We want to add a driverless low-lift pallet truck to the range. Our dealers keep hearing from mid-sized warehouses whose people spend the day walking pallets from goods-in to the aisles. It should find its way without tape or reflectors, and anyone on the floor must be able to take over and walk it by hand. Plan on 300 a year at a factory cost under €9,000. Dealers service from a van, so battery, fuses and anything that needs topping up must be within reach in five minutes, and motors must be changeable on site.

It carries 2000 kg with the load centre 600 mm from the heel. Pallets are 1200 x 1000 to ISO 6780, entered through the open-bottomed 1000 side: 720 mm between outer blocks, a middle block up to 160, and 95 mm of height. Lift them at least 100 mm. Keep the truck no wider than the pallet, under 2.1 m high for doors, and turning within a 1.5 m radius. Goods lifts take 2.5 t with the load on, so the truck stays under 500 kg. I want 1.4 m/s empty, 1 m/s laden, and a laden 4% ramp 20 m long. It runs six hours on a charge at 20 pallets an hour, 60 m out and 60 m back. Floors are dry and indoors.

It has to use our 51.2 V, 40 A charging station: four sprung blades 2 mm thick, in rows 440 and 477 mm above the floor, 76 mm apart. A flat truck must still be recoverable. Work to ISO 3691-4, with ISO 13854 finger gaps. People lean on things, so anything tall takes 300 N at 1.5 m. In house we have machining, welding, laser, press brakes, painting and assembly. Suppliers do castings, forgings, mouldings, formed plastics, extrusions, rubber, gears, plating, heat treatment and electronics.

**Design reasoning**

**What the brief loads**

The truck is allowed 500 kg; I work with 420 kg, so 2420 kg laden. At 2% rolling resistance that takes 475 N on the level. A 4% ramp adds 950 N, so 1425 N. Lifting takes the payload plus about 125 kg of carriage: 2125 x 9.81 = 21 kN.

**1. One steered wheel in front, load rollers in the forks**

Two fixed drive wheels steering by speed difference would fight the fork rollers, which cannot swivel. One wheel that drives and steers through ±90° lets the truck pivot between its rollers. The drive axis stands 1140 mm ahead of them, and the far edge of the nose sweeps about 1340 mm.

Putting the battery ahead of the drive would add at least its 190 mm width: about 1530 mm, over the limit. It therefore sits on a shelf to the right of the drive, with the hydraulic pack on the left.

**2. Keeping grip on the drive wheel**

The drive plate is bolted rigidly to the chassis and two castors are sprung, 500 N each. Springing the drive wheel instead would need springs for several kilonewtons. With the forks down, the wheel carries about 6.6 kN laden: 19.6 x 270 / 1140 = 4.6 kN of payload and 2 kN of truck. Raising them swings the rollers 65 mm forwards, which leaves about 5.7 kN. The ramp then needs a friction of 1425 / 5700 = 0.25, and somewhat more when the slope shifts weight towards the forks.

- **Traction:** a 1.5 kW servo motor through 22:1 to a 230 mm wheel. The ramp takes 1425 x 0.115 = 164 N m, against 98 rated and 290 peak. The drive allows 200 N m for 60 s; the ramp takes 20 s. Level laden running takes 55 N m.
- **Steering:** scrubbing a 75 mm tyre on the spot takes about 0.6 x 6600 x 0.075 / 4 = 74 N m. A 400 W motor, 35:1 gearbox and 84:18 ring and pinion give 170 N m.

**3. Lifting 2 t from inside an 80 mm fork**

The forks are 160 wide and 620 over both, which leaves 50 mm to each outer block and 70 mm to each side of the middle block. Their tops go from 80 to 200 mm.

A spindle would need its own gearbox and holding brake. A bought 45 mm ram and power pack do without both: 21 kN needs 131 bar, the relief valve opens at 190, and closed valves hold the load. The heel runs on four rollers in two rolled mast channels. Swinging links 300 mm long would move it about 6 mm fore and aft, more than the sliding shield behind the rear cover has to spare. I estimate 7.3 kN per guide roller, against a rating of 9.4.

A rocker at each heel turns the lift into a push on a rod, which swings the roller arm down. Each arm carries 7.9 kN at 140 mm, and the rod acts at 26.3 mm, so it pushes with about 42 kN. A 28 mm square bar 780 mm long buckles at 174 kN, or about 147 with its threaded adjuster. The rod-eye bushes see 42,000 / (16 x 24) = 110 MPa, so they are greased hardened steel, rated at 150. The adjuster's ±6 mm moves the rollers ±32 mm, enough to level the forks despite welding errors.

The 74 mm rollers reach the underside of the fork's 6 mm top, so the top has windows over them. With 10 mm sides in S355, the worst fork section takes 2.4 kN m and 42 kN of pull: about 215 MPa, where S355 yields at 355.

**4. Seeing over the floor, and surviving a shove**

A lidar on the body would look into pallets and legs. I put the 3D lidar under a head on two posts, 1870 mm high overall, with the screen at 1530. A 300 N push there puts 20 MPa into the 40 x 50 x 3 tubes. Data leads run up the left post and power up the right. Two 2D lidars under the front corners, a bumper strip and fork-tip sensors watch the floor.

**5. A tiller that cannot reach the wheel**

The tiller's swivel stands 71 mm behind the steering axis, so it steers through an encoder, and the control turns the wheel by the tiller's own angle. Upright, its grips would hit the posts at 43° of swivel. The truck therefore obeys it only between 45° and 75° of tilt; a gas spring lifts it back upright.

**6. Six hours, and a dock that forgives**

Each trip takes about 36 kJ, or 48 kJ from the battery. Twenty an hour average 270 W, and electronics add about 120 W: 2.3 kWh in six hours. The lithium battery holds 51.2 x 54.9 = 2.8 kWh in 11.6 litres and weighs 29 kg. Lead-acid would need about 35 litres, which the side bay does not have.

The docking slots have 2 mm lead-ins and catch a blade 3.5 mm high or low. Their plate is carried by the chassis, not by the front cover. A separate socket has its own 50 A fuse, so a flat truck charges by cable.

**7. Stopping and fingers**

Stop buttons, 2D lidars, bumper and tip sensors feed a safety controller on two channels. It opens the main contactor and drops the spring-applied brake. With the forks up, 30 mm stay open between heel plate and rear cover, and a shield closes the gap behind.

**Making 300 a year**

- Chassis, carriage and linkage: mostly laser-cut S355, the heel plate S690QL, with drilled or reamed holes, welded. The loaded pin holes in the weldments are reamed afterwards, because welding moves them.
- Steel covers and brackets: laser-cut and folded.
- Front cover and deck: thermoformed ABS. Their size makes injection tools too dear at this volume; the small head shells, lenses and bezel are moulded.
- Pins: turned; those of the lift linkage hardened and ground.
- Bought: motors, gearboxes, slewing ring, battery, hydraulics, castors, sensors and tiller head.

**Assembly and service**

1. Weld and coat the chassis; fit castors, guides and cylinder.
2. Build the drive unit on its plate and lower it in.
3. Build the forks with their linkage, bolt on the carriage and level the forks.
4. Fit bridge plate, electronics, mast and dock, then the electronics tray from the front.
5. Fit covers, screen, head and tiller.
6. Slide in pack and battery sideways; hang the side panels last.

The traction motor's leads hang in a loop that bends as the wheel steers. One hose joins pack and cylinder. Each side panel comes off by one screw and uncovers battery and main fuses, or pump and oil filler. For the motors, both side panels come off, the deck is unscrewed and eased up 2.5 mm, then the front cover, tray and dock draw off forwards; mast and tiller stay.

**Check against the brief**

- 2000 kg: met by calculation for a load centred between the forks; a load set to one side and the proof load to be tested. The tightest spot is the rod slot's corner in the heel plate, an estimated 290 MPa. A quarter more load makes it 290 x 1.25 = 363, past the 345 at which S355 yields, so the heel plate is of S690QL, which yields at 690 but needs its own welding procedure. Stronger steel does not keep the rocker lugs' welds beside that corner from cracking over 20 x 6 = 120 lifts a charge, so their fatigue life is to be tested.
- Pallets: met, with 15 mm of height to spare. Pallets 800 wide do not fit.
- Lift: the forks rise 120 mm, but the first 15 only close the gap under the pallet, so it rises 105 against 100. The 5 mm in hand are to be tested under load.
- Width 910 of 1000, height 1870 of 2100, radius about 1340 of 1500 mm: met. Pulled right down and pointing straight ahead at full lock, the tiller would add about 200 mm in front and take the radius to about 1525 mm, over the limit. So the control turns the wheel by the tiller's own angle: at full lock the tiller then lies across the truck, its grip 1275 mm ahead of the rollers and 370 aside, and sweeps √(1275² + 370²) = 1328 mm.
- Mass: met, 420 of 500 kg; laden, 2420 of the lifts' 2500.
- Speed: met, 1.6 m/s empty against 1.4; 1 m/s laden takes 55 of the rated 98 N m.
- Ramp: torque met; grip to be tested with forks fully raised.
- Six hours: 2.3 of 2.8 kWh on the level; to be tested. Climbing the ramp laden on every trip adds 120 x 950 x 20 / 0.75 = 3.0 MJ, or 0.8 kWh, and would need a larger battery. The buyer must say how often it is climbed.
- Charging station: the slots match its blades, at 440 and 477 mm and 76 apart; docking to be tested. About 3 mm of wear on the drive tyre lowers them out of reach, so the tyre needs a wear limit or the slots more height. Flat truck: it charges by cable, but the station has only blades, so a charger with a matching plug must be added.
- Finding its way without tape: to be tested. Walking it by hand: provided for by the tiller; handling to be tested.
- 300 N shove: met in the posts, 300 x 950 / (2 x 7010) = 20 MPa, where even mild steel yields at 235, and against tipping, 300 x 1.5 = 450 N m against about 420 x 9.81 x 0.23 = 950; the mast's foot and its screws to be tested.
- Finger gap: 30 mm nominal against 25 under the rear cover, to be measured on the welded truck; other closing gaps round the carriage to be tested. With the cover's lower edge 4 mm further down the gap would be 26, and 1 mm in hand is little on a welded truck. The price is a short lap: with the forks down, the shield reaches only 3 mm behind the cover, which is to be measured too. ISO 3691-4: to be tested.
- Five-minute access: to be timed; the branch fuses lie deepest, about 280 mm in from the side. Greasing the linkage's six nipples, low at the forks, is to be timed as well. Motors on site: possible, but the steering motor's 60 mm pinion must first come off from below its 50 mm bore, which is slow.
- €9,000: not costed; the parts list must be priced for 300 a year before release. Laser-cut weldments, thermoformed covers and bought drives and hydraulics serve it.

Two faults stay open. The hatch screws pass only 1.3 mm inside the rear cover, and forks set about 5 mm too high at the tip bring the rods onto the arm hubs. The hatch needs flatter screw heads, and the rod cheeks a deeper relief or the levelling a gauge that stops short of that.

Next:

1. Qualify the welding procedure for the S690QL heel plate, proof-load one welded carriage and fatigue-test another. This holds up release.
2. Gauge the gap under the rear cover with the forks up. This holds up release too.
3. Measure the turning circle, tiller down; the drawings need not wait for it.

design.py (build123d, millimetres) builds the pieces and their assembly, and ends with product, the parts list, where each made piece names the folder of its shop programs. Its other words: bodies: what moves as one, the first standing still; joins: how the copies of a body hold; joints: a tree, each at 0 in the pose drawn; stops: copies that meet at the end of a range; loops: pins that close a linkage; couples: gears, screws, belts and cables; rolls: how it runs on the floor; springs: their two ends; cables: drawn only; order: each copy with the way it comes from, and how far; show: about six seconds of the product at work; along: threaded on before the wire is fixed; carries: the load of its use; yearly: how many are made in a year; spec: the ratings, loads, sizes and flows of such a product; drives: what moves each axis; tools: tool points with their payload; unit: two parts of one bought reducer or screw. Part 1 of 6:

FILE: design.py
"""Driverless low-lift pallet truck, 2000 kg: steered drive wheel, hydraulic lift, tiller and sensor mast.

x runs across the truck, y from the bumper's nose to the fork tips, z up from the floor.
"""
import math
from functools import cache

from build123d import *


LENGTH, WIDTH, HEIGHT = 1585, 910, 1870
PAYLOAD_KG, MASS_KG = 2000, 420
SIDES = (-1, 1)  # left, right

# Body
HALF, NOSE, REAR = 431, 24, 420  # side panels, foot of the front cover, rear wall
LEAN, FACET = 2.5, 30  # the front leans back; the facets beside it
CORNER_Y, CORNER_R = 139, 40
CREASE_R, CREASE_FOOT_R = 14, 130  # the crease softens towards the floor
JOINT_Y, SIDE_END, REAR_X = 185, 407, 389
SKIRT_Z, SEAM_Z, BAND_Z = 91, 137, 576
SHOULDER_Y, SHOULDER_Z, SHOULDER_SLOPE = 54, 695, 5
PANEL, SHELL, SEAM = 2, 3, 1  # steel covers, plastic covers, gap between covers
BUMPER_Z, BUMPER_H, BUMPER_END, END_CAP = 93, 28, 366, 32
TONGUE_Y, TONGUE_Z, SKIRT_END = 388, 128, 400
VENT_Y, VENT_Z, VENT_PITCH, VENT_ROW, VENT_COLUMNS, VENT_ROWS = 237, 635, 18, 9, 8, 5
POWER_SWITCH, CHARGE_PORT = (347, 602), (327, 246)  # y, z on the left side
BUTTON_HOLE, PORT_HOLE, STOP_HOLE = 22.5, 40.5, 51
LED_Z, LED_COLUMNS, LED_ROWS, LED_PITCH, LED_ROW, LED_CELL = 641, 5, 4, 34, 13.5, (30, 10)
LED_BOARD, LED_SCREWS, LED_BOSS = (134, 52), 102, 8
CHARGE_Z, CHARGE_TOP, CHARGE_FOOT, CHARGE_H = 460, 276, 256, 112
CONTACT_X, CONTACT_Z, CONTACT_SLOT = 38, (-20, 17), (40, 5, 2.2)
LEAD_IN, LEAD_IN_ANGLE = 2, 30  # round each slot: it catches the dock's sprung 2 mm blade 3.5 high or low
CHARGE_T, CHARGE_RIM, CONTACT, CONTACT_SCREWS = 12, 8, (68, 16, 2), 54
CONTACT_TAB, CONTACT_BOLT, LUG_T, LUG_L, LUG_D = 24, 16, 2, 24, 7.5
TAB_FACE = CONTACT[0] / 2 + 1 + CONTACT[2]
DOCK_T, DOCK_H, DOCK_WEB, DOCK_REACH, DOCK_SLOT = 4, 92, 98, 98, 6  # the charging plate's brackets; depths count from its face
DOCK_SCREWS, DOCK_BOLTS = (232, 72), (85, 64)  # in the plate: across, upwards; in a partition: depth, upwards
HOOD_FLANGE, HOOD_SCREWS, HOOD_WALL, HOOD_DRAFT = (154, 88), (96, 78), 2.5, 3  # cover over the contacts' backs
HOOD_MIDDLE, HOOD_POD = (68, 8.5), (31, 100, 32.5)  # over the bars: height, depth; over the lugs: width, height, depth
LEAD_CLAMP, LEAD_CLAMP_Z, LEAD_CLAMP_SCREW, LEAD_GRIP = (74, 10, 15), 51, 30, 0.4  # two halves on the plate's back hold the traction motor's leads
LEAD_DEPTH = CHARGE_T + LEAD_CLAMP[2]
RAIL_Z, RAIL_T, RAIL_W, RAIL_END, RAIL_POST = 683, 10, 17, 385, (202, 61)  # behind the band's top edge
LAP, LAP_Z = (480, 44), BAND_Z  # strip behind the seam under the band
BLOCK, BLOCK_L, BLOCK_HOLE, BLOCK_U = 20, 40, 30, (-140, -45)  # bonded blocks along each facet
FOOT_STANDOFF = (5, 8, 20, 8, 11)  # under the front cover's foot: thread, across flats, height, stud, depth of thread
TAB_W, TAB_FOOT, TAB_HOLE, TAB_Y = 24, 28, 18, (215, 385)
HOOK_W, HOOK_SLOT, HOOK_SHOULDER, PANEL_SLIDE = 36, 9, (7, 2.5), 30  # a side panel slides aft off two shoulder screws

# Deck: built on the shoulder's plane
DECK_H, DECK_SLOPE, DECK_EDGE_R, NOTCH_R = 18, 3.4, 4, 8.5
PLINTH_Y, PLINTH_H, PLINTH_SLOPE, PLINTH_HALF = 146, 59, 3, (101, 117)
RING_Z, RING_R = 792, 43
STOP_AT, BUTTON_AT = (305, 352), (240, 353)
DECK_SCREWS, DECK_POST = [(0, 90), (-190, 353), (190, 353)], 16
SILL, SILL_NOTCH = (140, 42, 10), (56, 5)  # on the plinth, between the posts
REAR_COVER_HALF, REAR_COVER_Y, REAR_COVER_Z = 195, 436, (552, 763)  # its lower edge stays 30 above the raised heel plate: ISO 13854 asks 25 for fingers
RECESS, RECESS_Z, RECESS_DEPTH, DEPTH_CAMERA, CAMERA_BOSS = (222, 50), 712, 12, (90, 22, 25), 10

# Chassis
BASE_Z, BASE_T, WHEEL_WELL = 100, 20, 127
BASE_TOP = BASE_Z + BASE_T
BRIDGE_Z, BRIDGE_T = 556, 10
BRIDGE_TOP = BRIDGE_Z + BRIDGE_T
OPENING_HALF, OPENING_END, OPENING_R = 162, 306, 35  # in the bridge plate: both motors and the brake lift through it
TRAY_HALF, TRAY_Y, TRAY_T, TRAY_CORNER, TRAY_NOTCH, TRAY_BOLTS = 188, (51, 326), 8, (160, 287), (27, 84), [(178, 86), (178, 270)]
TRAY_TOP = BRIDGE_TOP + TRAY_T
BULKHEAD_Y, BULKHEAD_T = 322, 15
UPRIGHT_X, UPRIGHT_T, UPRIGHT_END = 98, 20, 415
PARTITION_X, PARTITION_T, PARTITION_Y, PARTITION_FOOT = 195, 15, 110, 228
PARTITION_BOLTS, BULKHEAD_BOLT_X = (175, 300), 170
SHELF_Z, SHELF_T = 255, 15
SHELF_TOP = SHELF_Z + SHELF_T
WALL_T, WALL_CUT_X = 6, 372
GUARD_Z, GUARD_T = 52, 3
GUARD_PATH = [(395, 338), (395, 215), (352, 137), (170, 56)]
GUARD_WINDOW_X, GUARD_WINDOW = 206, (30, 34)
CASTOR_AT, CASTOR_HOLES, CASTOR_TRAIL, SMALL_WHEEL_R = (298, 197), 74, 25, 35
CASTOR_TOWER, CASTOR_BORE, CASTOR_CAP, CASTOR_TRAVEL = 72, 64, 205, 14
SPRING_D, SPRING_WIRE, SPRING_SEAT = 52, 6, 92  # 500 N as fitted and 740 N at the end of the travel
SCANNER_AT, SCANNER_HOLES = (398, 155), 30
BATTERY_AT, BATTERY = (308, 300), (190, 220, 278)  # it passes between front cover and rear wall with 5 and 4 to spare
BATTERY_FOOT, BATTERY_SCREWS = (20, 4), [(106, -95), (106, -20)]  # on its outer side
BATTERY_STUD, BATTERY_STUD_AT, BATTERY_STUD_HOLE = (12, 16), [(-80, 240), (10, 240)], 14  # on its inner side: y, z on the case
LID_SCREWS, LID_LUG = [(-60, 267), (60, 267)], (10, 16, 14)
BEARING_SEAT, DOWEL_SEAT = 46.99, 7.98  # K7 for the 6204 and the 6005; P7 for the 8 m6 dowels
BATTERY_PLUG, BATTERY_PLUG_AT, PLUG_NOSE = (21, 46, 47), (10, 204), 18  # on the outer side, behind the right panel: y, z on the case
PACK_AT, PACK_CLEAR, PACK_FACE, PACK_HOLES, PACK_HOLES_Z = (300, 295), 6, 60, 82, 126  # it hangs by two M10 in its manifold, the tank clear of the shelf
PACK_BRACKET, PACK_BRACKET_T, PACK_FOOT = (120, 158, 53), 8, 37  # width, height, foot; from its face to the screws in the shelf

# Drive unit but for the wheel. It is bolted to the chassis and the castors are sprung, so the wheel takes the front axle's load
STEER_Y, WHEEL_R, WHEEL_W, WHEEL_PCD = 185, 115, 75, 76
HELICAL, BEVEL, LAY_X = 4, 5.5, 65  # gearbox stages, lay shaft
GEARBOX_TOP, MOTOR_Z, MOTOR_TOP, MOTOR_PCD, MOTOR_SPIGOT = 282, 300, 470, 130, 70
MOTOR_SHAFT, MOTOR_KEY, MOTOR_SHOULDER = 19, 6, 298  # k6 shaft end with a DIN 6885 key; the input pinion stops on its shoulder
INPUT_TIGHT = 0.02  # off the input pinion's bore, which is ground to class M6
TERMINAL_Z, TERMINAL_R, LOOP_Z = 440, 74, 356  # the motor's leads hang in a loop in front of it
MOTOR_LEADS = [(-10, 8), (0, 8), (10, 8), (19, 4), (-20, 6)]  # x and diameter: three phases, brake, encoder
MODULE, RING_TEETH, PINION_TEETH, BACKLASH = 3, 84, 18, 0.15
PINION_Z, PINION_W, PINION_BORE, KEY = 285, 22, 14, 5
PINION_ANGLE = 13 * 360 / RING_TEETH  # to either side of straight aft
RING_TOP, RING_BORE, RING_SPIGOT, INNER_PCD, OUTER_PCD = 310, 150, 156, 172, 222
CARRIER_Z, CARRIER_T = 324, 20
CARRIER_TOP = CARRIER_Z + CARRIER_T
STEER_RANGE, STEER_LIMIT, STEER_STOP = 90, 94, 104  # the dog's edge meets the switches at 90 and the stops at 96
STEER_RATIO, NOSE_D, NOSE_HOLES = 35, 50, 52
DRIVE_SEAT, DRIVE_BOLT_Y, DRIVE_PIN_Y, DRIVE_PIN = (35, 30), (130, 216, 302), 173, (8, 30)
DRIVE_BOLT_X = PARTITION_X - DRIVE_SEAT[0] / 2

FORK_X, FORK_W, FORK_L, FORK_TOP, STROKE = 230, 160, 1130, 80, 120
HEEL_Y = LENGTH - FORK_L
FORK_T, FORK_SIDE_T, FORK_EDGE, FORK_BELLY = 6, 10, 30, 20
TIP_L, TIP_W, TIP_T, TIP_Z, TIP_SENSOR_Y, TIP_HOLES = 80, 100, 4, 27, 1548, 28
WINDOW_W, WINDOWS = 84, ((1146, 1220), (1258, 1395))
HEEL_T, HEEL_HALF, HEEL_TOP, HEEL_FLAT, HEEL_SHOULDER = 20, 372, 402, 205, 280
HEEL_FRONT, HEEL_EYE_Z = HEEL_Y - HEEL_T, 142
HEEL_BOLT_X, HEEL_BOLT_Z = 174, (155, 215, 305, 365)
ROD_SLOT, ROD_SLOT_Z = (62, 88, 16), 22  # width, height, corner radius: the forks' load passes round its corners to the rocker lugs
HEEL_WHEEL_AT, HEEL_WHEEL_W, HEEL_WHEEL_BOLTS, HEEL_FORK_T = (345, 410), 32, (92, 117), 5  # the axle stands a little forward, clear of the fork's bend
HEEL_WHEEL_Z = SMALL_WHEEL_R + 8  # clear of the floor: they only catch a corner that dips
FLAP_AT, FLAP_W, FLAP_L, FLAP_ANGLE, FLAP_SCREW_X = (461, 212), 158, 162, 27, 70
HINGE_SCREW_Z, STRIKER_SCREW_Z = 235, (52, 135)
PALLET_SWITCH, PALLET_SWITCH_SIZE, PALLET_SWITCH_GAP = (55, 168), (18, 50), 2  # it reaches 8, so it trips 22 before the flap's tip is home
SHIELD_Y, SHIELD_HALF, SHIELD_TOP, SHIELD_SCREWS = 429.5, 188, 555, (110, 391)
HATCH, HATCH_Z, HATCH_NOTCH = (296, 96), 466, (16, 3)
CHANNEL_W, CHANNEL_H, CHANNEL_FLANGE, CHANNEL_WEB = 86.5, 36, 12, 7  # mast profile, size 0
GUIDE_Y = BULKHEAD_Y + BULKHEAD_T + CHANNEL_W / 2
GUIDE_Z, GUIDE_D, GUIDE_STUD, GUIDE_SHIM = (160, 352), 62.3, 30, 1  # 7.3 kN on a roller at full load
BAR_T, BAR_Y, BAR_Z = 30, 355, (130, 382)
RAM_Y, RAM_D, RAM_FOOT, RAM_EYE, RAM_PIN, RAM_LUG_T, RAM_GAP = 372, 45, 150, 395, 25, 15, 25
RAM_TOP, RAM_PAD, EYE_PLAY, PORT_Z = 417, (36, 15), 0.6, 198  # the cylinder's end faces carry; its pins only retain it
LIFT_SWITCH_Z, SWITCH_L, SWITCH_GAP = (135, 499), 30, 1  # the switches reach 2; the gap is set by their threads

# Lift linkage, as (y, z); the rollers stay on the floor within 0.3 over the stroke
ROCKER_PIVOT, ROCKER_ROD, ROCKER_LINK, ANCHOR = (410, 84), (388, 48), (259, 146), (305, 233)
ARM_PIVOT, ARM_ROD, BOGIE = (1185, 35), (1168, 61), (1325, 37)
ROLLER_R, ROLLER_W, ROLLER_PITCH = 37, 68, 78
LEVER_T, CHEEK_T, ROD_W, ROD_H = 25, 12, 28, 28
ROD_JAW, ROD_CHEEK_L, ROD_TAPER = 62, 125, (6, 192)  # from a pin to the bar and to the cheeks' end; the bar's top falls away under the fork's top
ADJUSTER, ADJUSTER_L, ADJUSTER_TAP, ADJUSTER_GAP = 20, 45, 36, 5  # sets a rod's length by 6 either way, and its rollers by 32
ADJUSTER_HEX, ADJUSTER_NUT = (24, 12), (30, 10)  # across flats, length
SMALL_PIN, LARGE_PIN, HUB_D, HUB_L, HUB_BUSH_L = 16, 20, 32, 120, 21.5
BOSS_T, BOSS_W, BOSS_ANGLE, BOSS_PIN = 8, 34, 45, (4, 30)  # inside each fork side, at the arm's pin
ARM_X, ARM_T, BOGIE_X, BOGIE_T = 49, 10, 35.5, 12
WEB_L, WEB_T = 42, 20
PLAY = 0.04  # off the shaft, for running fits
TIGHT = 0.03  # on the shaft, for press fits
BUSHES = {16: (18, 12, 24, 1), 20: (23, 11.5, 30, 1.5)}  # seat, length, flange, wall
CIRCLIPS = {12: (11.5, 1), 16: (15.2, 1), 20: (19, 1.2), 25: (23.9, 1.2)}  # DIN 471 groove, thickness
PIN_HEAD, PIN_TAIL, PIN_SEAT, PIN_SLOT = 3, 3, 8, (2.5, 1.2)
PIN_FLAT, PIN_KEY, PIN_KEY_GAP = 0.5, (5, 14, 4), 0.3  # a greased pin's head has a flat, just clear of the shank, beside a welded key
CLIP_GAP, HEEL_CLIP_GAP, LINK_SHIM, GREASE_HOLE = 2, 1, 1.8, 3  # a circlip stands clear of plates that are rolled thick, welded and coated

# Mast and head
POST_X, POST_Y, POST_W, POST_D, POST_WALL, POST_TOP = 93, 390, 40, 50, 3, 1784
FOOT_T, FOOT_BOLTS = 12, [(UPRIGHT_X + UPRIGHT_T / 2, 348), (135, 395)]
POST_HOLE_Z, SCREEN_HOLE_Z, SCREEN_HOLE, KEEPER_Z = 625, 1520, 12, 795
POST_EYE, POST_EYE_Z, POST_BUFFER = 5, (913, 1013), (22, 5)  # in the rear faces: holes for accessories, and a buffer at the top
CLAMP_Z, CLAMP_T, CLAMP_HALF, CLAMP_DEPTH, CLAMP_SCREW_X = 1465, 20, 122, 37, 58
SCREEN, SCREEN_Y, SCREEN_Z, SCREEN_BACK, VESA, VESA_Z = (252, 165, 16), 317, 1528, 355, 75, 1536
ROOF_Z, ROOF_SLOPE, HEAD_REAR, GABLE_Y = 1861, 6.5, 415, 364.6
ROOF_EDGE, GABLE_EDGE, GABLE_FOOT = (52, 415, ROOF_Z), (113, 415, 1801), 1773
SNOUT, BROW, WING_Y, WING_X, PARTING_SLOPE = (44, 133, 1798), (40, 158, 1831), 178, 76, 3.5
BELLY_REAR, BELLY_FRONT, HEAD_WALL, DRAFT = (52, 362, 1772), (40, 194, 1758), 2.6, 1
TOP_CAMERA_Y, LAMP_AT, LAMP_LEAD, PROJECTOR_AT, PROJECTOR_TILT, YOKE_Y = 364, (73, 356), -18, (121, 1835), 50, 184
LIDAR_BEND_Y, LIDAR_TILT, LIDAR_HOLES, AERIAL_Y = 246, 20, 36, 262
HEAD_VENT_Y, HEAD_VENT, HEAD_DRAINS, HEAD_DRAIN = 333, 20, (38, 392), 10
HEAD_SCREWS, ROOF_SCREWS, ROOF_SPACER = [(55, 206), (64, 300)], [(22, 272), (22, 312)], (10, 4, 40)
BRACKET_T, BRACKET_SCREWS = 5, (22, 12)

# Tiller
TILLER_Y, TILT_Z, TILT_RANGE, SWIVEL_RANGE = 256, 885, 80, 90
COLLAR_D, COLLAR_Z, EAR_X = 70, (795, 833), 16.5
ARM_W, ARM_WALL, ARM_BACK, ARM_TOP, ARM_KNEE, ARM_NECK = 68, 4, 292, 1073, (223, 915), 249
ARM_COVER_Z, ARM_SCREW_Z, ARM_BRIDGE_H, ARM_NOTCH = 934, (955, 1050), 15, (20, 7)
STRUT_FOOT, STRUT_TOP, STRUT_PIN, STRUT_STROKE = (226, 872), (270, 1046), 8, 50
GRIP, GRIP_R, CROWN, CROWN_R, KEEL_W = (221, 1265), 15, (224, 1279), 50, 76
GRIP_PATH = [(80, *GRIP), (136, 214, 1254), (177, 206, 1238), (191, 209, 1211), (180, 226, 1168), (156, 245, 1130), (105, 258, 1115), (25, 264, 1110)]
TILLER_SHELF_Z, HOUSING_Z, HOUSING_D, HOUSING_PCD = 688, (700, 762), 70, 84
COLUMN_Z, COLUMN_D, COLUMN_NECK, COLUMN_BORE = (645, 826), 25, 32, 14
SWIVEL_LUG, SWIVEL_LUG_Z, SWIVEL_STOP_T, COLLAR_SEAT = (22, 33, 8), 765, 10, 4
TILT_SENSOR_R, TILT_SENSOR, VANE_R, VANE_T, DRIVE_ZONE = 20, (24, 14, 4), 25, 2, (45, 75)  # outside that zone of tilt the tiller brakes; inside it the grips clear the posts at full lock
CRANK_Z, CRANK_T, CRANK_HUB, CRANK_R, CRANK_SEAT, ROTOR_HUB = 647, 10, 20, 30, 2, (37, 658, 665)
SWIVEL_ENCODER_D, SWIVEL_LEAD_Z = 58, TILLER_SHELF_Z - 12  # its lead leaves forwards, where the crank never comes
CENTRING_Y, CENTRING_Z, ANCHOR_NECK = 380, 636, 6
CENTRING_D, CENTRING_WIRE, CENTRING_COILS, CENTRING_FREE = 16, 2, 30, 86  # 32 N at the centre, 2.9 N m at 90 degrees

# Electronics on the bridge plate and its tray: x, y, length, width, height, columns and rows of sockets
UNITS = {
    "Traction drive": (105, 115, 120, 84, 45, 5, 2),
    "Steering drive": (110, 245, 100, 70, 35, 5, 1),
    "Safety controller": (-100, 112, 140, 80, 55, 9, 3),
    "Computer": (-285, 278, 124, 116, 55, 4, 2),
    "Ethernet switch": (-290, 376, 90, 50, 25, 4, 1),
    "Converter 24 V": (296, 378, 96, 50, 30, 4, 1),
    "Converter 12 V": (290, 322, 96, 40, 25, 3, 1),
    "Main fuse": (300, 180, 110, 30, 28, 6, 1),
    "Branch fuses": (97, 305, 100, 30, 28, 5, 1),
    "Minus busbar": (105, 183, 130, 28, 25, 8, 1),
    "Supply terminals": (0, 222, 56, 28, 22, 4, 1),
    "CAN hub": (-88, 176, 100, 28, 22, 8, 1),
    "Sensor box": (-97, 310, 100, 28, 22, 7, 1),
    "Precharge relay": (241, 136, 50, 34, 30, 3, 1),
}
ON_TRAY = [name for name, (x, *_) in UNITS.items() if abs(x) < TRAY_HALF]
ON_BRIDGE = [name for name in UNITS if name not in ON_TRAY]
SOCKET_H, SOCKET_ROW = 6, 18
CONTACTORS, CONTACTOR_HOLES = [(-270, 185), (255, 245), (328, 245)], 56  # pump, main, charge
SOUNDER_AT = (208, 250)
BOARD_AT, BOARD, BOARD_HOLES, STANDOFF = (-104, 241), (130, 90), (120, 80), (3, 5.5, 10, 6, 7)
BOARD_Z = TRAY_TOP + STANDOFF[2]
FAN_AT, FAN_HOLES, FAN_FOOT = (395, 290, 655), 50, 17
GROMMETS = (26, 36)
CABLE_HOLES = {26: [(-178, 305), (178, 305)], 36: [(-232, 138), (305, 128), (-228, 88), (228, 88)]}
BOARD_PLUGS = {"supply": (-48, 36), "bus": (-22, 36), "tiller": (2, 36), "switches": (36, 36), "coils": (-42, -36), "fans": (-14, -36), "grids": (14, -36), "head": (42, -36)}
CONDUIT, CONDUIT_Y = (8, 6), (HEEL_Y - 10, LENGTH - TIP_L - 5)  # along each outer fork side, for the tip sensor's lead
LED_PLUG, BUMPER_LEAD, TIP_LEAD = (0, -20), (BUMPER_END - 6, BUMPER_Z + BUMPER_H / 2), (FORK_X + FORK_W / 2 - FORK_SIDE_T - CONDUIT[0] / 2, 66)

# Screws
PITCH = {3: 0.5, 4: 0.7, 5: 0.8, 6: 1, 8: 1.25, 10: 1.5, 12: 1.75, 20: 1.5}  # M20 has the fine pitch
CORE = {3: 2.5, 4: 3.3, 5: 4.2, 6: 5, 8: 6.8, 10: 8.5, 12: 10.2, 20: 18.5}
CLEAR = {3: 3.4, 4: 4.5, 5: 5.5, 6: 6.6, 8: 9, 10: 11}
CAP_HEAD = {3: 5.5, 4: 7, 5: 8.5, 6: 10, 8: 13, 10: 16}
PILOT, DRILL_POINT = 2.7, 118  # for 3.5 mm screws in plastic
CLINCH_HOLE = 5.4  # for M4 self-clinching nuts
PORT_D, PORT_PITCH, PORT_L = 13.157, 1.337, 12  # G1/4

X, Y, Z = Vector(1, 0, 0), Vector(0, 1, 0), Vector(0, 0, 1)
SUB, KEEP = Mode.SUBTRACT, Mode.INTERSECT


# ---------------------------------------------------------------- drawing aids

def sin(angle):
    return math.sin(math.radians(angle))


def cos(angle):
    return math.cos(math.radians(angle))


def tan(angle):
    return math.tan(math.radians(angle))


def level(z):
    """Sketch plane for (x, y), looking up."""
    return Plane.XY.offset(z)


def lengthwise(x):
    """Sketch plane for (y, z), looking right."""
    return Plane.YZ.offset(x)


def crosswise(y):
    """Sketch plane for (x, z), looking forward."""
    return Plane.XZ.offset(-y)


def at(point, way=Z, along=None):
    """A place whose z axis points the given way."""
    way = Vector(way).normalized()
    return Plane(Vector(point), x_dir=along or (Y if abs(way.X) > 0.99 else X - way * way.X), z_dir=way).location


def grid(dx, dy, centre=(0, 0)):
    return [(centre[0] + i * dx / 2, centre[1] + j * dy / 2) for i in SIDES for j in SIDES]


def circle_of(pcd, count, start=0):
    return [(pcd / 2 * cos(start + 360 * k / count), pcd / 2 * sin(start + 360 * k / count)) for k in range(count)]


def both(points):
    """The points on the left, then on the right."""
    return [(s * p[0], *p[1:]) for s in SIDES for p in points]


def apart(u):
    return [(-u, 0), (u, 0)]


def symmetric(points):
    """A right half, continued back down the left."""
    return list(points) + [(-p[0], *p[1:]) for p in reversed(points)]


def outline(corners):
    """A polygon of (u, v) or (u, v, corner radius)."""
    spots, ends, arcs = [Vector(*c[:2]) for c in corners], [], []
    for k, corner in enumerate(corners):
        here, r = spots[k], corner[2] if len(corner) > 2 else 0
        back, on = (spots[k - 1] - here).normalized(), (spots[(k + 1) % len(spots)] - here).normalized()
        half = back.get_angle(on) / 2
        ends.append((here + back * (r / tan(half)), here + on * (r / tan(half))))
        arcs.append([Edge.make_three_point_arc(ends[k][0], here + (back + on).normalized() * (r / sin(half) - r), ends[k][1])] if r else [])
    edges = [e for k in range(len(spots)) for e in (Edge.make_line(ends[k - 1][1], ends[k][0]), *arcs[k])]
    return Face(Wire(edges))


def oblong(u0, v0, u1, v1, r=0):
    return outline([(u0, v0, r), (u1, v0, r), (u1, v1, r), (u0, v1, r)])


def centred(w, h, r=0, centre=(0, 0)):
    return oblong(centre[0] - w / 2, centre[1] - h / 2, centre[0] + w / 2, centre[1] + h / 2, r)


def lever(eyes):
    """The outline that a band takes anticlockwise round circles (u, v, radius); radius 0 is a corner, a negative one a hollow."""
    runs = []
    for (u, v, r), (p, q, s) in zip(eyes, eyes[1:] + eyes[:1]):
        out = math.degrees(math.atan2(q - v, p - u) - math.acos((r - s) / math.hypot(p - u, q - v)))
        runs.append((Vector(u + r * cos(out), v + r * sin(out)), Vector(p + s * cos(out), q + s * sin(out))))
    edges = []
    for k, (start, end) in enumerate(runs):
        if eyes[k][2]:
            edges.append(Edge.make_tangent_arc(runs[k - 1][1], runs[k - 1][1] - runs[k - 1][0], start))
        edges.append(Edge.make_line(start, end))
    return Face(Wire(edges))


def folded(path, t, r):
    """Section of a bent sheet: one face follows the path, the metal lies to its left. A third number is that bend's own inner radius."""
    spots = [Vector(*p[:2]) for p in path]
    lefts = [Z.cross(b - a).normalized() for a, b in zip(spots, spots[1:])]
    near, far = [], []
    for k, here in enumerate(spots):
        a, b = lefts[max(k - 1, 0)], lefts[min(k, len(lefts) - 1)]
        inner, turn = path[k][2] if len(path[k]) > 2 else r, a.cross(b).Z
        radii = (0, 0) if abs(turn) < 1e-9 else (inner + t, inner) if turn > 0 else (inner, inner + t)
        there = here + (a + b) * (t / (1 + a.dot(b)))
        near.append((here.X, here.Y, radii[0]))
        far.append((there.X, there.Y, radii[1]))
    return outline(near + far[::-1])


def slab(plane, face, t, mode=Mode.ADD):
    """Extrudes a face from the plane along its normal."""
    extrude(plane * face, amount=abs(t), dir=plane.z_dir * math.copysign(1, t), mode=mode)


def turned(profile, place=Location(), mode=Mode.ADD):
    """Revolves (radius, z) points about the place's z axis."""
    add(Solid.revolve(Plane.XZ * outline(profile), 360, Axis.Z).moved(place), mode=mode)


def round_bar(d, start, way, length, mode=Mode.ADD):
    add(Solid.make_cylinder(d / 2, length, Plane(at(start, way))), mode=mode)


def ring(d, bore, z0, z1, edge=0.0):
    """Profile of a sleeve, its outer edges broken."""
    rim = [(d / 2 - edge, z0), (d / 2, z0 + edge), (d / 2, z1 - edge), (d / 2 - edge, z1)] if edge else [(d / 2, z0), (d / 2, z1)]
    return [(bore / 2, z0), *rim, (bore / 2, z1)]


def sunk(plane, points, profile):
    """Cuts a hole of that (radius, depth) profile at each point, against the plane's normal."""
    tool = Solid.revolve(Plane.XZ * outline([(r, -depth) for r, depth in profile]), 360, Axis.Z)
    add([tool.moved(plane.location * Pos(*p[:2])) for p in points], mode=SUB)


def holes(plane, points, d, depth):
    sunk(plane, points, [(0, 0), (d / 2, 0), (d / 2, depth), (0, depth)])


def blind_holes(plane, points, d, depth):
    sunk(plane, points, [(0, 0), (d / 2, 0), (d / 2, depth), (0, depth + d / 2 / tan(DRILL_POINT / 2))])


def cored_pilots(plane, points, depth):
    """Moulded holes for tapping screws, with draft."""
    sunk(plane, points, [(0, 0), (PILOT / 2 + 0.05, 0), (PILOT / 2 + 0.05 - depth * tan(0.6 * DRAFT), depth), (0, depth)])


def blind_taps(plane, points, m, depth):
    """Thread to that depth, drilled three pitches deeper."""
    core, floor = CORE[m] / 2, depth + 3 * PITCH[m]
    sunk(plane, points, [(0, 0), (m / 2, 0), (m / 2, depth), (core, depth), (core, floor), (0, floor + core / tan(DRILL_POINT / 2))])


def countersinks(plane, points, m, depth):
    head, hole = 1.12 * m, CLEAR[m] / 2  # ISO 10642
    sunk(plane, points, [(0, 0), (head, 0), (hole, head - hole), (hole, depth), (0, depth)])


def facing(point, way, along=None):
    return Plane(at(point, way, along))


def through(a, b, c, outward):
    """The facet through three corners."""
    normal = (Vector(b) - Vector(a)).cross(Vector(c) - Vector(a)).normalized()
    return Vector(a), normal * math.copysign(1, normal.dot(Vector(outward)))


def faceted(facets, inset=0.0):
    """The convex body behind the facets (point, outward normal) and their mirror images."""
    body = Solid.make_box(1200, 1200, 2400, Plane((-600, -400, -200)))
    for point, normal in facets:
        point, normal = Vector(point), Vector(normal).normalized()
        for s in SIDES if abs(normal.X) > 1e-9 else (1,):
            way = Vector(s * normal.X, normal.Y, normal.Z)
            body = body.split(Plane(Vector(s * point.X, point.Y, point.Z) - way * inset, z_dir=way), Keep.BOTTOM).solids()[0]
    return body


def gear(teeth):
    """Involute wheel of 20 degrees, a tooth on +x."""
    pitch_r = MODULE * teeth / 2
    base, tip, root, foot = pitch_r * cos(20), pitch_r + MODULE, pitch_r - 1.25 * MODULE, pitch_r - 0.8 * MODULE
    involute = lambda r: math.degrees(math.tan(a := math.acos(min(base / r, 1))) - a)
    half = lambda r: 90 / teeth - math.degrees(BACKLASH / 2 / pitch_r) + involute(pitch_r) - involute(r)
    spot = lambda r, angle: Vector(r * cos(angle), r * sin(angle))
    start, edges = max(base, foot), []
    radii = [start + (tip - start) * k / 4 for k in range(5)]
    for k in range(teeth):
        middle, gap = 360 * k / teeth, 360 * (k + 0.5) / teeth
        rise, fall = ([spot(r, middle + s * half(r)) for r in radii] for s in SIDES)
        low = root + 0.38 * MODULE
        trough = [fall[0], spot(low, middle + half(start)), spot(root, gap), spot(low, 2 * gap - middle - half(start)), spot(start, 2 * gap - middle - half(start))]
        edges += [Edge.make_spline(rise), Edge.make_three_point_arc(rise[-1], spot(tip, middle), fall[-1]), Edge.make_spline(fall[::-1]),
                  Edge.make_line(*trough[:2]), Edge.make_three_point_arc(*trough[1:4]), Edge.make_line(*trough[3:])]
    return Face(Wire(edges))


# ---------------------------------------------------------------- places that follow from the sizes

def front_y(z):
    return NOSE + (z - SEAM_Z) * tan(LEAN)


def shoulder_z(y):
    return SHOULDER_Z + (y - SHOULDER_Y) * tan(SHOULDER_SLOPE)


def plan(z, crease, inset=0.0):
    """Right half of the body's outline at that height: crease, corner."""
    front, side = front_y(z) + inset / cos(LEAN), HALF - inset
    corner = CORNER_Y + inset * tan((90 - FACET) / 2)
    return [(side - (corner - front) / tan(FACET), front, crease - inset), (side, corner, CORNER_R - inset)]


def facet_place(s):
    """At the corner's centre: x along the facet towards the corner, y into the body."""
    centre = (s * (HALF - CORNER_R), CORNER_Y + CORNER_R * tan((90 - FACET) / 2), LED_Z)
    return Pos(centre) * Rot(0, 0, s * FACET) * Rot(0, 90 - 90 * s, 0)


def on_facet(s, u, depth, z):
    """A point u along the facet and depth behind its outside; and the way into the body."""
    spot = (facet_place(s) * Pos(u, depth - CORNER_R, 0)).position
    return Vector(spot.X, spot.Y, z), Vector(-s * sin(FACET), cos(FACET), 0)


def deck_top(x, y):
    """The plane on the deck's top at that place, normal to it."""
    slope = SHOULDER_SLOPE + DECK_SLOPE
    start = (DECK * Pos(0, 0, DECK_H)).position
    return Pos(x, y, start.Z + (y - start.Y) * tan(slope)) * Rot(slope, 0, 0)


def in_deck(point):
    return (DECK.inverse() * Pos(point)).position


def plinth_top():
    """A point on the plinth's front edge in the deck's frame, and the normal of its top."""
    brow = Vector(PLINTH_HALF[0], (PLINTH_Y - SHOULDER_Y) / cos(SHOULDER_SLOPE) + PLINTH_H * sin(SHOULDER_SLOPE), PLINTH_H)
    return brow, Vector(0, -sin(PLINTH_SLOPE), cos(PLINTH_SLOPE))


def seat_z(name):
    return TRAY_TOP if name in ON_TRAY else BRIDGE_TOP


def unit_screws(names):
    return [(x + s * (length / 2 + 6), y) for x, y, length, *_ in map(UNITS.get, names) for s in SIDES]


def on_plane(facet, x, y):
    point, normal = Vector(facet[0]), Vector(facet[1])
    return Vector(x, y, point.Z - (normal.X * (x - point.X) + normal.Y * (y - point.Y)) / normal.Z)


def arm_front(z):
    return ARM_KNEE[0] + (ARM_NECK - ARM_KNEE[0]) * (z - ARM_KNEE[1]) / (ARM_TOP - ARM_KNEE[1])


DECK = Pos(0, SHOULDER_Y, SHOULDER_Z + SEAM) * Rot(SHOULDER_SLOPE, 0, 0)
CHARGE_PLACE = at((0, front_y(CHARGE_Z), CHARGE_Z), (0, -cos(LEAN), sin(LEAN)))
DOCK_X = PARTITION_X + PARTITION_T + DOCK_T
DOCK_BOLT_AT = [tuple((CHARGE_PLACE * Pos(0, s * DOCK_BOLTS[1] / 2, -DOCK_BOLTS[0])).position)[1:] for s in SIDES]
BATTERY_BOLTS = [(BATTERY_AT[0] + x, BATTERY_AT[1] + y) for x, y in BATTERY_SCREWS]
PACK_BOLTS = [(PACK_AT[0] + s * PACK_HOLES / 2, PACK_AT[1] + PACK_FACE + PACK_FOOT) for s in SIDES]
BRIDGE_BOLTS = both([(PARTITION_X + PARTITION_T / 2, y) for y in PARTITION_BOLTS] + [(BULKHEAD_BOLT_X, BULKHEAD_Y + BULKHEAD_T / 2)])
SCANNER_SCREWS = both([(SCANNER_AT[0], SCANNER_AT[1] + s * SCANNER_HOLES / 2) for s in SIDES])
DRIVE_BOLTS, DRIVE_PINS = both([(DRIVE_BOLT_X, y) for y in DRIVE_BOLT_Y]), both([(DRIVE_BOLT_X, DRIVE_PIN_Y)])
GUIDES = [(GUIDE_Y, z) for z in GUIDE_Z]
PINION_REACH = MODULE * (RING_TEETH + PINION_TEETH) / 2
PINIONS = [(s * PINION_REACH * sin(PINION_ANGLE), STEER_Y + PINION_REACH * cos(PINION_ANGLE)) for s in SIDES]
STEER_SWITCHES, STEER_STOPS = (both([(OUTER_PCD / 2 * sin(angle), STEER_Y + OUTER_PCD / 2 * cos(angle))]) for angle in (STEER_LIMIT, STEER_STOP))
INNER_BOLTS = [(x, STEER_Y + y) for x, y in circle_of(INNER_PCD, 8, 22.5)]
OUTER_BOLTS = circle_of(OUTER_PCD, 8, 22.5)
ROLLER_Y = [BOGIE[0] + s * ROLLER_PITCH / 2 for s in SIDES]
POST_FRONT, POST_INNER = POST_Y - POST_D / 2, POST_X - POST_W / 2
FOOT_TOP = BRIDGE_TOP + FOOT_T
HOUSING_BOLTS = [(x, TILLER_Y + y) for x, y in circle_of(HOUSING_PCD, 4, 45)]
SWIVEL_SCREWS = [(29 * sin(angle), -29 * cos(angle)) for angle in (-48, 0, 48)]
UNIT_SCREWS = unit_screws(ON_BRIDGE) + [(x, y + s * CONTACTOR_HOLES / 2) for x, y in [*CONTACTORS, SOUNDER_AT] for s in SIDES]
FAN_SCREWS = both([(FAN_AT[0] - FAN_FOOT, FAN_AT[1] + s * 18) for s in SIDES])
SIDE_TABS = both([(HALF - PANEL - TAB_HOLE, y - HOOK_SLOT) for y in TAB_Y])
GUARD_TABS = [Pos(s * (GUARD_PATH[0][0] - GUARD_T), 300, BASE_Z) * Rot(0, 180, 90 + 90 * s) for s in SIDES] + [Pos(s * 120, GUARD_PATH[-1][1] + GUARD_T, BASE_Z) * Rot(0, 180, -90) for s in SIDES]
REAR_TABS = both([(REAR_COVER_HALF + TAB_HOLE, 396)])
BLOCK_SCREWS = [tuple(on_facet(s, u, SHELL + BLOCK_HOLE, 0)[0])[:2] for s in SIDES for u in BLOCK_U]
FOOT_SCREWS, FOOT_BLOCK_Z = BLOCK_SCREWS[::2], BASE_TOP + FOOT_STANDOFF[2]
ROOF = (Vector(0, ROOF_EDGE[1], ROOF_Z), Vector(0, -sin(ROOF_SLOPE), cos(ROOF_SLOPE)))
HEAD_PARTING = (Vector(SNOUT), Vector(0, -sin(PARTING_SLOPE), cos(PARTING_SLOPE)))
WING = on_plane(HEAD_PARTING, WING_X, WING_Y)
ROOF_SIDE = through(ROOF_EDGE, GABLE_EDGE, WING, X)
BELLY = through(BELLY_FRONT, BELLY_REAR, Vector(BELLY_REAR) - X, -Z)
CAMERA_FACE = through(SNOUT, BELLY_FRONT, Vector(SNOUT) + X, -Z)
FRONT_CAMERA = at(on_plane(CAMERA_FACE, 0, 153), CAMERA_FACE[1])
TOP_CAMERA = at((0, TOP_CAMERA_Y, HEIGHT))
LAMPS = [at((s * (p := on_plane(ROOF_SIDE, *LAMP_AT)).X, p.Y, p.Z), (s * (n := ROOF_SIDE[1]).X, n.Y, n.Z), Vector(0, n.Z, -n.Y)) for s in SIDES]
YOKE = at(on_plane(ROOF, 0, YOKE_Y), ROOF[1])
AERIAL = at(on_plane(BELLY, 0, AERIAL_Y), BELLY[1])
LIDAR = Pos(0, LIDAR_BEND_Y, POST_TOP) * Rot(-LIDAR_TILT, 0, 0) * Pos(0, -32, 0)


# ---------------------------------------------------------------- chassis, welded

def make_base_plate():
    edge = plan(SEAM_Z, CREASE_FOOT_R, PANEL) + [(HALF - PANEL, SKIRT_END), (REAR_X, REAR - WALL_T)]
    with BuildPart() as p:
        slab(level(BASE_Z), outline(symmetric(edge)), BASE_T)
        top = level(BASE_TOP)
        holes(top, [(0, STEER_Y)], 2 * WHEEL_WELL, BASE_T)
        for s in SIDES:
            slab(top, centred(38, 320, 8, (s * FORK_X, ROCKER_PIVOT[0] + 13)), -BASE_T, SUB)  # rocker
            slab(top, centred(88, 120, 8, (s * (FORK_X + 5), ROCKER_PIVOT[0] + 7)), -BASE_T, SUB)  # its pins and their nipples
            slab(top, centred(60, 88, 8, (s * (HEEL_WHEEL_AT[0] - 2), HEEL_WHEEL_AT[1] + 3)), -BASE_T, SUB)  # heel wheel
            slab(top, centred(24, 46, 5, (s * (HALF - PANEL), BUMPER_END + 8)), -BASE_T, SUB)  # bumper's lead and nut
        holes(top, both(grid(CASTOR_HOLES, CASTOR_HOLES, CASTOR_AT)), 8, BASE_T)
        holes(top, SCANNER_SCREWS, CLEAR[5], BASE_T)
        holes(top, both([SCANNER_AT]), 12, BASE_T)
        holes(top, both([CASTOR_AT]), CASTOR_TOWER + 1, BASE_T)
        holes(top, FOOT_SCREWS, FOOT_STANDOFF[0], BASE_T)
        holes(top, [tuple((tab * Pos(-TAB_HOLE, 0, 0)).position) for tab in GUARD_TABS], 5, BASE_T)
    return p.part


def make_bulkhead():
    with BuildPart() as p:
        front = crosswise(BULKHEAD_Y)
        slab(front, oblong(-PARTITION_X, BASE_TOP, PARTITION_X, BRIDGE_Z), -BULKHEAD_T)
        slab(front, oblong(-80, 300, 80, 500, 25), -BULKHEAD_T, SUB)
        holes(front, [(HEEL_BOLT_X, z) for z in LIFT_SWITCH_Z], 8, BULKHEAD_T)
        blind_taps(level(BRIDGE_Z), both([(BULKHEAD_BOLT_X, BULKHEAD_Y + BULKHEAD_T / 2)]), 6, 16)
    return p.part


def make_upright():
    with BuildPart() as p:
        face = lengthwise(UPRIGHT_T / 2)
        slab(face, oblong(BULKHEAD_Y + BULKHEAD_T, BASE_TOP, UPRIGHT_END, BRIDGE_Z), -UPRIGHT_T)
        blind_taps(level(BRIDGE_Z), [(0, FOOT_BOLTS[0][1])], 8, 18)
    return p.part


def make_partition():
    rear = BULKHEAD_Y + BULKHEAD_T
    with BuildPart() as p:
        face = lengthwise(PARTITION_T / 2)
        slab(face, outline([(PARTITION_Y, BASE_TOP), (PARTITION_FOOT, BASE_TOP), (PARTITION_FOOT, SHELF_Z, 12), (rear, SHELF_Z), (rear, BRIDGE_Z), (PARTITION_Y, BRIDGE_Z)]), -PARTITION_T)
        slab(face, oblong(215, 360, 305, 480, 20), -PARTITION_T, SUB)
        blind_taps(level(BRIDGE_Z), [(0, y) for y in PARTITION_BOLTS], 6, 16)
        holes(face, DOCK_BOLT_AT, 6, PARTITION_T)
        holes(face, [(BATTERY_AT[1] + y, SHELF_TOP + z) for y, z in BATTERY_STUD_AT], BATTERY_STUD_HOLE, PARTITION_T)
    return p.part


def make_shelf():  # carries the battery on the right and the power pack on the left
    inner, outer, port = PARTITION_X + PARTITION_T, HALF - 8, CHARGE_PORT[0]
    with BuildPart() as p:
        top = level(SHELF_T / 2)
        slab(top, outline([(inner, PARTITION_Y), (350, PARTITION_Y, 10), (outer, 155, 10), (outer, port - 32, 4), (382, port - 32, 8),
                           (382, REAR - WALL_T), (inner, REAR - WALL_T)]), -SHELF_T)
        holes(top, BATTERY_BOLTS, 6, SHELF_T)
        holes(top, PACK_BOLTS, 10, SHELF_T)
    return p.part


def make_rear_wall():
    inner, top = REAR_COVER_HALF + 1, shoulder_z(REAR - WALL_T)
    with BuildPart() as p:
        slab(crosswise(WALL_T / 2), outline([(inner, SHELF_Z), (WALL_CUT_X, SHELF_Z, 5), (WALL_CUT_X, SKIRT_Z), (REAR_X, SKIRT_Z), (REAR_X, top), (inner, top)]), WALL_T)
    return p.part

def make_anchor_lug():
    y, z = ANCHOR
    with BuildPart() as p:
        face = lengthwise(LEVER_T / 2)
        slab(face, lever([(y, z, 17), (y + 30, SHELF_Z, 0), (y - 30, SHELF_Z, 0)]), -LEVER_T)
        holes(face, [ANCHOR], BUSHES[SMALL_PIN][0], LEVER_T)
    return p.part


def pin_screw(z, out, x=0):
    """So far from the middle of the cylinder's lower or upper pin, along its set screw."""
    way = Vector(0, cos(30), sin(30)) if z == RAM_FOOT else Z
    return at(Vector(x, RAM_Y, z) + way * out, way)


def make_cylinder_lug():
    front = BULKHEAD_Y + BULKHEAD_T
    with BuildPart() as p:
        face = lengthwise(RAM_LUG_T / 2)
        slab(face, lever([(front, BASE_TOP, 0), (RAM_Y + 35, BASE_TOP, 0), (RAM_Y, RAM_FOOT, 25), (front, RAM_FOOT + 24, 0)]), -RAM_LUG_T)
        holes(face, [(RAM_Y, RAM_FOOT)], RAM_PIN + EYE_PLAY, RAM_LUG_T)
        holes(Plane(pin_screw(RAM_FOOT, 25)), [(0, 0)], 6, 14)
    return p.part


def make_drive_seat():  # along each partition, under the drive plate; both are drilled from one jig in the welded chassis
    width, height = DRIVE_SEAT
    with BuildPart() as p:
        top = level(CARRIER_Z)
        slab(top, oblong(-width / 2, PARTITION_Y, width / 2, BULKHEAD_Y), -height)
        holes(top, [(0, y) for y in DRIVE_BOLT_Y], 10, height)
        holes(top, [(0, DRIVE_PIN_Y)], DOWEL_SEAT, height)
    return p.part


def side_path():
    """The body's side from the corner to the rear wall, with the short facet at the back."""
    end = Vector(REAR_X, REAR) + (Vector(HALF, SIDE_END) - Vector(REAR_X, REAR)).normalized() * 1.2
    return [(HALF, SIDE_END), (end.X, end.Y)]


def make_skirt():
    half = [(x, y, r - PANEL) for x, y, r in plan(SEAM_Z, CREASE_FOOT_R)] + [(HALF, SKIRT_END)]
    with BuildPart() as p:
        slab(level(SKIRT_Z), folded([(-c[0], *c[1:]) for c in half[::-1]] + half, PANEL, PANEL), SEAM_Z - SKIRT_Z)
        for s in SIDES:
            holes(facing((s * HALF, TONGUE_Y, TONGUE_Z), X * s), [(0, 0)], CLEAR[4], PANEL)
            holes(facing((s * HALF, BUMPER_END + END_CAP - 10, BUMPER_Z + BUMPER_H / 2), X * s), [(0, 0)], CLINCH_HOLE, PANEL)
        holes(facing((-HALF, *BUMPER_LEAD), -X), [(0, 0)], 6, PANEL)
    return p.part


def make_foot_guard():
    with BuildPart() as p:
        slab(level(GUARD_Z), folded([(-x, y) for x, y in GUARD_PATH] + GUARD_PATH[::-1], GUARD_T, GUARD_T), BASE_Z - GUARD_Z)
        (x1, y1), (x0, y0) = GUARD_PATH[-2:]
        for s in SIDES:
            middle = (s * GUARD_WINDOW_X, y0 + (GUARD_WINDOW_X - x0) * (y1 - y0) / (x1 - x0), (GUARD_Z + BASE_Z) / 2)
            slab(facing(middle, (s * (y1 - y0), x0 - x1, 0)), centred(*GUARD_WINDOW, 3), -GUARD_T, SUB)
    return p.part


def make_guard_plate():  # shields the scanner from below
    with BuildPart() as p:
        slab(level(-GUARD_T / 2), outline([(163, 30, 5), (240, 30, 60), (HALF, CORNER_Y, 35), (HALF, 402, 3), (388, 345, 5), (388, 217, 10), (347, 143, 10), (163, 61, 2)]), GUARD_T)
    return p.part


def make_bridge_plate():  # ties the chassis together and carries mast and electronics
    edge = plan(BRIDGE_Z, CREASE_R, 8) + [(HALF - 8, SIDE_END - 6, 4), (REAR_X - 4, REAR - 8, 4)]
    with BuildPart() as p:
        top = level(BRIDGE_TOP)
        slab(top, outline(symmetric(edge)), -BRIDGE_T)
        slab(top, oblong(-OPENING_HALF, 0, OPENING_HALF, OPENING_END, OPENING_R), -BRIDGE_T, SUB)
        for d in GROMMETS:
            holes(top, CABLE_HOLES[d], d, BRIDGE_T)
        holes(top, BRIDGE_BOLTS, CLEAR[6], BRIDGE_T)
        holes(top, both(FOOT_BOLTS[:1]), CLEAR[8], BRIDGE_T)
        holes(top, both(FOOT_BOLTS[1:]), 8, BRIDGE_T)
        holes(top, BLOCK_SCREWS + SIDE_TABS + REAR_TABS + FAN_SCREWS, 5, BRIDGE_T)
        holes(top, UNIT_SCREWS, 4, BRIDGE_T)
        holes(top, both(TRAY_BOLTS), 6, BRIDGE_T)
    return p.part


def make_drive_tray():  # covers the opening over the motors, and slides out forwards with its electronics
    (front, rear), (x, y), (notch, notch_end) = TRAY_Y, TRAY_CORNER, TRAY_NOTCH
    with BuildPart() as p:
        top = level(TRAY_TOP)
        slab(top, outline(symmetric([(notch, notch_end, 8), (notch, front, 4), (TRAY_HALF, front, 4), (TRAY_HALF, y, 4), (x, y, 4), (x, rear, 4)])), -TRAY_T)
        holes(top, both(TRAY_BOLTS), CLEAR[6], TRAY_T)
        holes(top, unit_screws(ON_TRAY), 4, TRAY_T)
        holes(top, grid(*BOARD_HOLES, BOARD_AT), 3, TRAY_T)
    return p.part


def make_band_rail():  # follows the band 1 mm behind it, and carries the deck's front post
    (outer, corner), (inner, _) = (plan(RAIL_Z + RAIL_T, CREASE_R + inset, SHELL + SEAM + inset) for inset in (0, RAIL_W))
    end = Vector(RAIL_END, corner[1] - (corner[0] - RAIL_END) * tan(FACET))
    back, tab = end + Vector(-sin(FACET), cos(FACET)) * RAIL_W, DECK_SCREWS[0][1] + DECK_POST
    with BuildPart() as p:
        slab(level(RAIL_Z), outline(symmetric([outer, (end.X, end.Y, 4), (back.X, back.Y, 4), inner, (DECK_POST, inner[1], 8), (DECK_POST, tab, 4)])), RAIL_T)
    return p.part


def make_rail_post():
    with BuildPart() as p:
        slab(level(0), centred(DECK_POST, DECK_POST), RAIL_Z - BRIDGE_TOP)
    return p.part


def deck_post(y, foot):
    seat = Plane(Pos(0, -y, -foot) * deck_top(0, y) * Pos(0, 0, -SHELL))
    with BuildPart() as p:
        slab(level(0), centred(DECK_POST, DECK_POST), seat.origin.Z + 5)
        split(bisect_by=seat, keep=Keep.BOTTOM)
        blind_taps(seat, [(0, 0)], 5, 12)
    return p.part


def make_front_deck_post():
    return deck_post(DECK_SCREWS[0][1], RAIL_Z + RAIL_T)


def make_rear_deck_post():
    return deck_post(DECK_SCREWS[1][1], BRIDGE_TOP)


def make_pack_bracket():  # its face lies on y = 0
    (width, height, foot), t = PACK_BRACKET, PACK_BRACKET_T
    with BuildPart() as p:
        slab(lengthwise(-width / 2), folded([(0, height), (0, 0), (foot, 0)], t, 1.25 * t), width)
        holes(crosswise(0), both([(PACK_HOLES / 2, PACK_CLEAR + PACK_HOLES_Z)]), CLEAR[10], t)
        holes(level(t), both([(PACK_HOLES / 2, PACK_FOOT)]), CLEAR[10], t)
    return p.part


def make_fan_bracket():
    height = FAN_AT[2] - BRIDGE_TOP
    with BuildPart() as p:
        slab(crosswise(33), folded([(-FAN_FOOT - 9, 0), (0, 0), (0, height + 33)], PANEL, PANEL), 66)
        for y in range(-24, 25, 8):  # slots, as a finger guard
            slab(lengthwise(0), centred(6, round(2 * math.sqrt(28 ** 2 - y ** 2)), 2.5, (y, height)), -PANEL, SUB)
        holes(lengthwise(0), grid(FAN_HOLES, FAN_HOLES, (0, height)), CLINCH_HOLE, PANEL)
        holes(level(PANEL), [(-FAN_FOOT, s * 18) for s in SIDES], CLEAR[5], PANEL)
    return p.part


# ---------------------------------------------------------------- steering

def drive_plate(stock):
    """The plate, with so much left on each side of the three bores that set the pinions' distance from the ring."""
    x, front, rear = PARTITION_X - 9, PARTITION_Y + 8, BULKHEAD_Y - 10
    with BuildPart() as p:
        top = level(CARRIER_TOP)
        slab(top, lever([(0, STEER_Y, 112), (x, front, 8), (x, rear, 8), (-x, rear, 8), (-x, front, 8)]), -CARRIER_T)
        holes(top, [(0, STEER_Y)], RING_SPIGOT - 2 * stock, CARRIER_T)
        holes(top, PINIONS, NOSE_D - 2 * stock, CARRIER_T)
        holes(top, [spot for centre in PINIONS for spot in nose_screws(centre)], 5, CARRIER_T)
        holes(top, INNER_BOLTS, CLEAR[8], CARRIER_T)
        holes(top, DRIVE_BOLTS, CLEAR[10], CARRIER_T)
        holes(top, DRIVE_PINS, DRIVE_PIN[0] + 0.5, CARRIER_T)
        holes(top, STEER_STOPS, 10, CARRIER_T)
        holes(top, STEER_SWITCHES, 8, CARRIER_T)
    return p.part


def make_drive_plate():
    return drive_plate(0)


def nose_screws(centre=(0, 0)):
    return grid(NOSE_HOLES, NOSE_HOLES, centre)


def groove(d, z):
    """Profile points of a circlip groove that starts at z."""
    r, floor, width = (d - PLAY) / 2, CIRCLIPS[d][0] / 2, CIRCLIPS[d][1] + 0.1
    return [(r, z), (floor, z), (floor, z + width), (r, z + width)]


def make_steering_pinion():
    with BuildPart() as p:
        slab(level(0), gear(PINION_TEETH), PINION_W)
        holes(level(PINION_W), [(0, 0)], PINION_BORE, PINION_W)
        slab(level(0), oblong(0, -KEY / 2, PINION_BORE / 2 + 2.3, KEY / 2), PINION_W, SUB)  # DIN 6885
    return p.part


# ---------------------------------------------------------------- carriage and forks

def make_heel_plate():
    step, rear = FORK_X + FORK_W / 2 + 4, facing((0, HEEL_Y, 0), Y, -X)
    with BuildPart() as p:
        slab(rear, outline(symmetric([(step, FORK_EDGE - 4, 3), (step, 78, 4), (HEEL_HALF, 78, 4), (HEEL_HALF, HEEL_SHOULDER, 30), (HEEL_FLAT, HEEL_TOP, 30)])), -HEEL_T)
        for s in SIDES:
            slab(rear, centred(*ROD_SLOT, (s * FORK_X, ROD_SLOT_Z)), -HEEL_T, SUB)  # push rod
            slab(rear, outline([(s * 242, 149, 6), (s * 277, 149, 6), (s * 277, 287, 6), (s * 242, 311, 6)]), -HEEL_T, SUB)
        holes(rear, both([(165, 105), (288, 105), TIP_LEAD]), CLEAR[8], HEEL_T)
        countersinks(rear, both([(HEEL_BOLT_X, z) for z in HEEL_BOLT_Z]), 10, HEEL_T)
        countersinks(rear, both([(HEEL_WHEEL_AT[0], z) for z in HEEL_WHEEL_BOLTS]), 8, HEEL_T)
        holes(rear, both([(FLAP_SCREW_X, z) for z in (HINGE_SCREW_Z, *STRIKER_SCREW_Z)]), 5, HEEL_T)
        holes(crosswise(HEEL_FRONT), [PALLET_SWITCH], PALLET_SWITCH_SIZE[0], HEEL_T)
        blind_taps(crosswise(HEEL_FRONT), both([SHIELD_SCREWS]), 5, 8)
        for s in SIDES:
            blind_taps(facing((s * HEEL_HALF, HEEL_Y - HEEL_T / 2, HEEL_EYE_Z), X * s), [(0, 0)], 5, 10)
    return p.part


def make_ram_lug():
    top = RAM_TOP + RAM_PAD[1]
    with BuildPart() as p:
        face = lengthwise(RAM_LUG_T / 2)
        slab(face, lever([(412, 280, 0), (HEEL_FRONT, 280, 0), (HEEL_FRONT, 381, 0), (426, 383, 0), (RAM_Y + 20, top - 6, 6), (RAM_Y - 19, top - 6, 6), (RAM_Y, RAM_EYE, 25), (396, 348, -10)]), -RAM_LUG_T)
        holes(face, [(RAM_Y, RAM_EYE)], RAM_PIN + EYE_PLAY, RAM_LUG_T)
        holes(Plane(pin_screw(RAM_EYE, top - RAM_EYE)), [(0, 0)], 6, top - RAM_EYE - 11)
    return p.part


def make_ram_pad():  # the ram bears on it
    with BuildPart() as p:
        slab(level(RAM_TOP), centred(RAM_GAP, RAM_PAD[0], 0, (0, RAM_Y)), RAM_PAD[1])
    return p.part


def make_rocker_lug():
    y, z = ROCKER_PIVOT
    with BuildPart() as p:
        face = lengthwise(CHEEK_T / 2)
        slab(face, lever([(y, z, 21), (HEEL_FRONT, z - 16, 0), (HEEL_FRONT, z + 50, 0)]), -CHEEK_T)
        holes(face, [ROCKER_PIVOT], LARGE_PIN, CHEEK_T)
    return p.part


def make_guide_bar():
    with BuildPart() as p:
        face = lengthwise(BAR_T / 2)
        slab(face, oblong(BAR_Y, BAR_Z[0], HEEL_FRONT, BAR_Z[1]), -BAR_T)
        holes(face, GUIDES, GUIDE_STUD, BAR_T)
        blind_taps(facing((0, HEEL_FRONT, 0), Y, -X), [(0, z) for z in HEEL_BOLT_Z], 10, 18)
    return p.part


def tip_edge():
    return [(FORK_W / 2, LENGTH - TIP_L), (TIP_W / 2, LENGTH)]


def make_fork_top():
    shoulder, nose = tip_edge()
    with BuildPart() as p:
        top = level(FORK_TOP)
        slab(top, outline(symmetric([(FORK_W / 2, HEEL_Y), shoulder, (*nose, 2 * TIP_T)])), -FORK_T)
        for y0, y1 in WINDOWS:
            slab(top, oblong(-WINDOW_W / 2, y0, WINDOW_W / 2, y1, 6), -FORK_T, SUB)
        countersinks(top, grid(TIP_HOLES, TIP_HOLES, (0, TIP_SENSOR_Y)), 4, FORK_T)
    return p.part


def make_fork_side():
    y, top, end = ARM_PIVOT[0], FORK_TOP - FORK_T, LENGTH - TIP_L
    with BuildPart() as p:
        face = lengthwise(FORK_SIDE_T / 2)
        slab(face, outline([(HEEL_Y, FORK_EDGE), (y - 120, FORK_EDGE, 300), (y - 20, FORK_BELLY, 60), (y + 20, FORK_BELLY, 60), (y + 75, FORK_EDGE, 100),
                            (y + 200, FORK_EDGE), (end, TIP_Z), (end, top), (HEEL_Y, top)]), -FORK_SIDE_T)
        holes(face, [ARM_PIVOT], LARGE_PIN, FORK_SIDE_T)
    return p.part


def boss_pin(out):
    """So far from the arm's pin along the spring pin, which goes in from below and ahead."""
    way = Vector(0, -sin(BOSS_ANGLE), -cos(BOSS_ANGLE))
    return at(Vector(0, *ARM_PIVOT) + way * out, way)


def make_fork_boss():  # doubles the side at the arm's pin and takes the spring pin, so the metal under the eye stays whole
    y, z = ARM_PIVOT
    reach, low = BOSS_W / 2 / sin(BOSS_ANGLE), z - FORK_BELLY
    with BuildPart() as p:
        face = lengthwise(BOSS_T / 2)
        slab(face, outline([(y + low - reach, FORK_BELLY), (y + 18, FORK_BELLY), (y + reach + 4, z - 4), (y + reach - 25, z + 25), (y - reach - 1, z + 1)]), -BOSS_T)
        holes(face, [ARM_PIVOT], LARGE_PIN, BOSS_T)
        holes(Plane(boss_pin(BOSS_W / 2)), [(0, 0)], BOSS_PIN[0], BOSS_W)
    return p.part
